**Kick-off memo: crucible for 200 mm silicon crystals**

Crystal growers who pull silicon for 200 mm wafers need a new crucible for every furnace run. We are to supply 10,000 a year. The crucible holds the charge while it melts and while the crystal is drawn from it. It is then broken out and scrapped.

**Fit**
- It sits in the puller's 24 inch graphite cup: 615 mm bore, floor dished to a 610 mm radius, 120 mm corner radius tangent to floor and wall.
- It is lowered straight in. The rim must stay less than 460 mm above the lowest point of the cup, to clear the heat shield.
- Two gloved operators lift it, so it may weigh 20 kg at most.

**Duty**
- The charge is 120 kg of silicon, loaded cold by hand as sharp lumps that pack to about 1.35 kg per litre. No lump may stand above the rim.
- Once molten, the charge must leave at least 100 mm of free wall.
- One run at up to 1,450 °C, in argon at 20 mbar. The heater gives up to 150 kW during melting.
- The cup turns the crucible at up to 15 rpm, reached in no less than 5 s.
- Handling can squeeze the rim with 250 N across its diameter. Edges must resist chipping.

**Melt quality**
- Whatever dissolves can end up in the wafers: no more than 50 ppm of metals in any surface the melt reaches.
- No bubbles or chips may be released into the melt.
- Hot patches on the cup must not show in the melt.

**Maker**
A technical glass shop. It has no arc furnace, cannot saw the finished ware, and can grind no more than 0.5 mm off a face.

# The design

**1. What the bowl has to survive**

There are two different load cases.

- Cold, the crucible is a brittle bowl that is squeezed, lifted and filled with sharp lumps.
- Hot, it is a soft skin between 120 kg of silicon and a graphite cup.

The charge weighs 120 × 9.81 = 1,177 N. At 1.35 kg per litre the lumps need 89 litres. Molten, at about 2.55 kg per litre, they shrink to 47 litres. The cold charge therefore sets the capacity.

**2. A material that may dissolve into silicon**

Anything that touches the melt dissolves a little.

- Alumina would add aluminium to the wafers.
- Bare graphite would add carbon and react with the melt.
- Fused quartz adds only silicon and oxygen, apart from its trace metals. It also expands very little, about 0.55 millionths per kelvin, so it tolerates steep heating.

I choose quartz glass. Its drawback is that it creeps at 1,450 °C, so the cup has to carry it.

**3. Let the graphite carry the soft glass**

The outside follows the cup: a 610 mm dish, a 120 mm corner and a straight wall, all tangent.

A flat floor with the same corner would be simpler to tool. In this cup it would hang on a ring with its centre 36 mm above the graphite, and it would sag that far once soft. The matching dish bears on the cup from the axis out to a radius of about 230 mm.

The outside diameter is 609.6 mm. That leaves 2.7 mm a side in the 615 mm bore. At the upper limit of +4.5 mm on diameter, 0.45 mm a side is left. The wall has no undercut, so the bowl goes straight in. When the glass softens it settles outwards and closes the gap.

The crucible needs no foot, lug or key:

- With a friction coefficient of 0.1 and a mean radius of 0.153 m, the loaded floor passes (120 + 17.5) × 9.81 × 0.1 × 0.153 = 21 N m.
- Reaching 15 rpm in 5 s takes at most 6.9 kg m² × 1.57 / 5 = 2.2 N m.

**4. Height set by cold lumps**

| Height | Result |
| --- | --- |
| 300 mm | Leaves only about 76 mm above the melt, and the lumps would heap over the rim |
| 380 mm | Holds 90 litres nominally, but less than 89 at the low limits of diameter and height |
| 410 mm | Holds 98 litres nominally and about 96 at the low limits |
| 460 mm | Reaches the heat shield limit |

I take 410 ± 3 mm. The melt surface then lies about 224 mm above the lowest outside point, which leaves 186 mm of free wall.

**5. Two kinds of glass in one wall**

A clear wall would let hot patches on the cup shine through to the melt. A wall full of fine bubbles scatters that radiation, but as the melt dissolves the surface it would open bubbles and shed chips.

The wall therefore has two layers fused into one body:

- **Outside:** 6 mm of opaque, bubble-filled quartz glass, 99.99% silica.
- **Inside:** 3 mm of nearly bubble-free quartz glass, 99.999% silica, which allows 10 ppm of impurities in all. A run is expected to dissolve about 1 mm, leaving 2 mm over the bubbles.

**6. Why 9 mm, and why even**

I take the glass to break at 50 MPa and allow 30 MPa.

*Rim squeeze.* Treat the top 110 mm of wall as a ring. The bending moment is 250 × 300 / π = 23,900 N mm, and the stress is 6 × 23,900 / (110 × 9²) = 16 MPa. A 6 mm wall would see 36 MPa, over the allowed 30.

*Heating.* 150 kW spread evenly over 0.91 m² of outer surface is 165 kW/m². With a conductivity of 2 W/m K, 9 mm of glass sees about 740 K across it. The stress is 72,000 × 0.55e-6 × 740 / (2 × 0.83) = 18 MPa.

*Mass.* At 9 mm there are 7.97 litres of glass, and × 2.2 that is 17.5 kg. A 12 mm wall would weigh about 23 kg and break the lifting limit.

The wall stays at 9 mm through corner and floor. The bore is 591.6 mm, and the inside radii are 111 mm at the corner and 601 mm at the floor.

**7. A rim that cannot be sawn**

The rim seals nothing, so one flat face is enough. Each edge gets a 1 mm × 45° chamfer against chipping, which leaves 7 mm of flat. Grinding can remove only 0.5 mm, so the rim must leave the lathe at height and flat within that amount.

**8. Forming without an arc furnace**

Fusing quartz grain by arc in a spinning mould would suit this shape and volume, but the shop has no arc furnace. The glass lathe can make the bowl from two bought tubes:

- opaque, 400 mm outside diameter, 9.5 mm wall
- clear, 370 mm outside diameter, 5 mm wall

They nest with 5.5 mm a side. Blown out at constant length, each wall thins in proportion to its mean diameter:

- opaque: 9.5 × 390.5 / 603.5 = 6.15 mm
- clear: 5 × 365 / 594.2 = 3.07 mm

No extra glass has to be gathered for the wall. A graphite former sets the outside profile, which stays as tooled. Below the rim chamfer, the inside keeps its fire-glazed surface and is never ground, as grinding would leave loose damage facing the melt.

**Making**

1. Close one end of each tube. The clear tube is closed with its own glass, so the lining is unbroken under the melt.
2. Nest the tubes, pump out the gap and fuse them together. Gas left between them would swell in the soft wall at 20 mbar.
3. Blow the pair out against the graphite former. Part the rim and tool it, chamfers included, in the same holding.
4. Anneal at about 1,100 °C for an hour, so that sharp lumps do not meet glass already under stress.
5. Diamond-grind the rim face and both chamfers.
6. Etch briefly, rinse in pure water, dry in filtered air and double-bag.

**Bought in:** the two grades of tube. There are no fasteners or fittings.

**Into the puller**

1. Inspect against a lamp for cracks, specks and open bubbles.
2. Lower the crucible into the cup with clean gloves. Sodium from a fingerprint starts crystallisation of the glass.
3. Stack the lumps by hand, only once the crucible is seated.

**Check against the brief**

| Target | Verdict |
| --- | --- |
| 10,000 a year | To be tested: about 40 per working day, and lathe capacity is unproven |
| Fit in the 615 mm cup | To be tested: 0.45 mm a side at the largest diameter, so out-of-roundness must stay within the ±4.5 mm |
| Rim below 460 mm | Met: 413 mm at most |
| 20 kg | Met: 17.5 kg nominal, about 18 kg with the tubes' slightly thicker wall |
| Cold charge below the rim | Met on volume: about 96 litres at the low limits, 89 needed; knocks from the lumps are to be tested |
| 100 mm of free wall | Met: 186 mm nominal, about 181 mm at the low limits |
| 1,450 °C for one run | To be tested, and only in the cup |
| 20 mbar | To be tested: the open bowl has equal pressure on both sides, but gas between the layers must be ruled out |
| 150 kW heating | To be tested at full heater power: 18 MPa estimated with even heating, 30 allowed; about 33 MPa if all the heat enters through the straight wall, but that takes 309,000 × 0.009 / 2 = 1,390 K across the glass. With the outside at 1,450 °C the inside would then be at 60 °C, and so cool a face radiates less than 1 of the 309 kW/m² to the lumps |
| 15 rpm | Met by calculation: 21 N m available, 2.2 needed |
| 250 N on the rim | To be tested: 16 MPa estimated, 30 allowed |
| Chipping at the edges | To be tested: both edges chamfered |
| 50 ppm of metals | To be tested on each tube delivery |
| No bubbles or chips | To be tested: 2 mm of lining should remain |
| No hot patches in the melt | To be tested |
| Grinding within 0.5 mm, no saw | To be tested: depends on how flat the rim is tooled |

**Weak spots I accept**

- The lathe route is slow for this volume and depends on the supplier holding both grades of tube.
- The closed floor is harder to keep even than the wall, so its layers need measuring on broken samples.
- Without a foot, the empty bowl rests on one point and rocks. Charged on a flat bench it could reach the allowed stress, so it must be charged only in the puller's cup. How evenly the blown floor bears on the graphite must still be checked.

design.py (build123d, millimetres) builds the pieces and their assembly, and ends with product, the parts list, where each made piece names the folder of its shop programs. Its other words: bodies: what moves as one, the first standing still; order: each copy with the way it comes from, and how far; stands: false if it is held, hung or bolted down; mounted: what a wall, door or bench holds; part_of: the larger machine; carries: the load of its use; yearly: how many are made in a year; spec: the ratings, loads, sizes and flows of such a product.

FILE: design.py
from math import asin, degrees

from build123d import *


DIAMETER = 24 * IN  # +-4.5; seats in the puller's 24 inch graphite susceptor; the outside is tooled on graphite, not moulded and blasted
HEIGHT = 410  # +-3, from the rim to the lowest point of the dish
OPAQUE_LAYER = 6  # bubble-filled outside, which spreads the heat
CLEAR_LINING = 3  # bubble-free inside, of which the melt dissolves about 1
WALL = OPAQUE_LAYER + CLEAR_LINING  # the layers are fused all over into one body
CORNER_R = 120  # as the corner of the susceptor
BOTTOM_R = 610  # dished to the floor of the susceptor, tangent to the corner
RIM_CHAMFER = 1  # on both edges against chipping
CHARGE_KG = 120  # polysilicon

RADIUS = DIAMETER / 2
BOTTOM_ANGLE = degrees(asin((RADIUS - CORNER_R) / (BOTTOM_R - CORNER_R)))


def make_crucible():
    with BuildPart() as crucible:
        with BuildSketch(Plane.XZ):
            with BuildLine():
                bottom = JernArc((0, 0), (1, 0), BOTTOM_R, BOTTOM_ANGLE)
                corner = JernArc(bottom @ 1, bottom % 1, CORNER_R, 90 - BOTTOM_ANGLE)
                Polyline(corner @ 1, (RADIUS, HEIGHT), (0, HEIGHT), (0, 0))
            make_face()
        revolve(axis=Axis.Z)
        mouth = crucible.faces().sort_by(Axis.Z)[-1]
        offset(amount=-WALL, openings=mouth)
        rim = crucible.faces().sort_by(Axis.Z)[-1]
        chamfer(rim.edges(), RIM_CHAMFER)
    return crucible.part


if __name__ == "__main__":
    assembly = Compound(children=[
        Location((0, 0, 0)) * make_crucible(),  # Crucible-1
    ])

product = {
    "name": "Opaque fused quartz crucible, 24 inch",
    "yearly": 10000,
    "part_of": "Czochralski silicon crystal puller",
    "pieces": {"Crucible": {"folder": "crucible", "material": "quartz glass", "finish": "matt white ceramic"}},
    "stands": False,
    "mounted": ["Crucible-1"],  # it has no foot: the puller's graphite cup holds it by bottom, corner and wall
    "bodies": {"crucible": ["Crucible-1"]},
    "order": [{"put": ["Crucible-1"]}],
    "carries": [{"on": ["Crucible-1"], "newtons": round(CHARGE_KG * 9.81), "at": [0, 0, WALL]}],  # spread over the whole floor, and borne only while the susceptor holds the bowl
    "spec": {
        "size": [DIAMETER, DIAMETER, HEIGHT],
        "grams": 17500,
        "mates": [["Crucible-1", "graphite susceptor 24 inch", [0, 0, 0], [0, 0, -1]]],  # a cup with the same bottom and corner radii
        "vacuum": ["Crucible-1"],  # open in the chamber, with the same pressure on both sides
        "mbar": 20,
        "wetted": ["Crucible-1"],
        "meets": ["molten silicon", "SiO vapour", "argon"],
        "wafer": 200,  # the size cut from its crystal; no wafer touches it
        "range_c": [20, 1450],  # above 1100 for one run only, carried by the susceptor
        "rpm": 15,  # turned by friction from the susceptor
    },
}
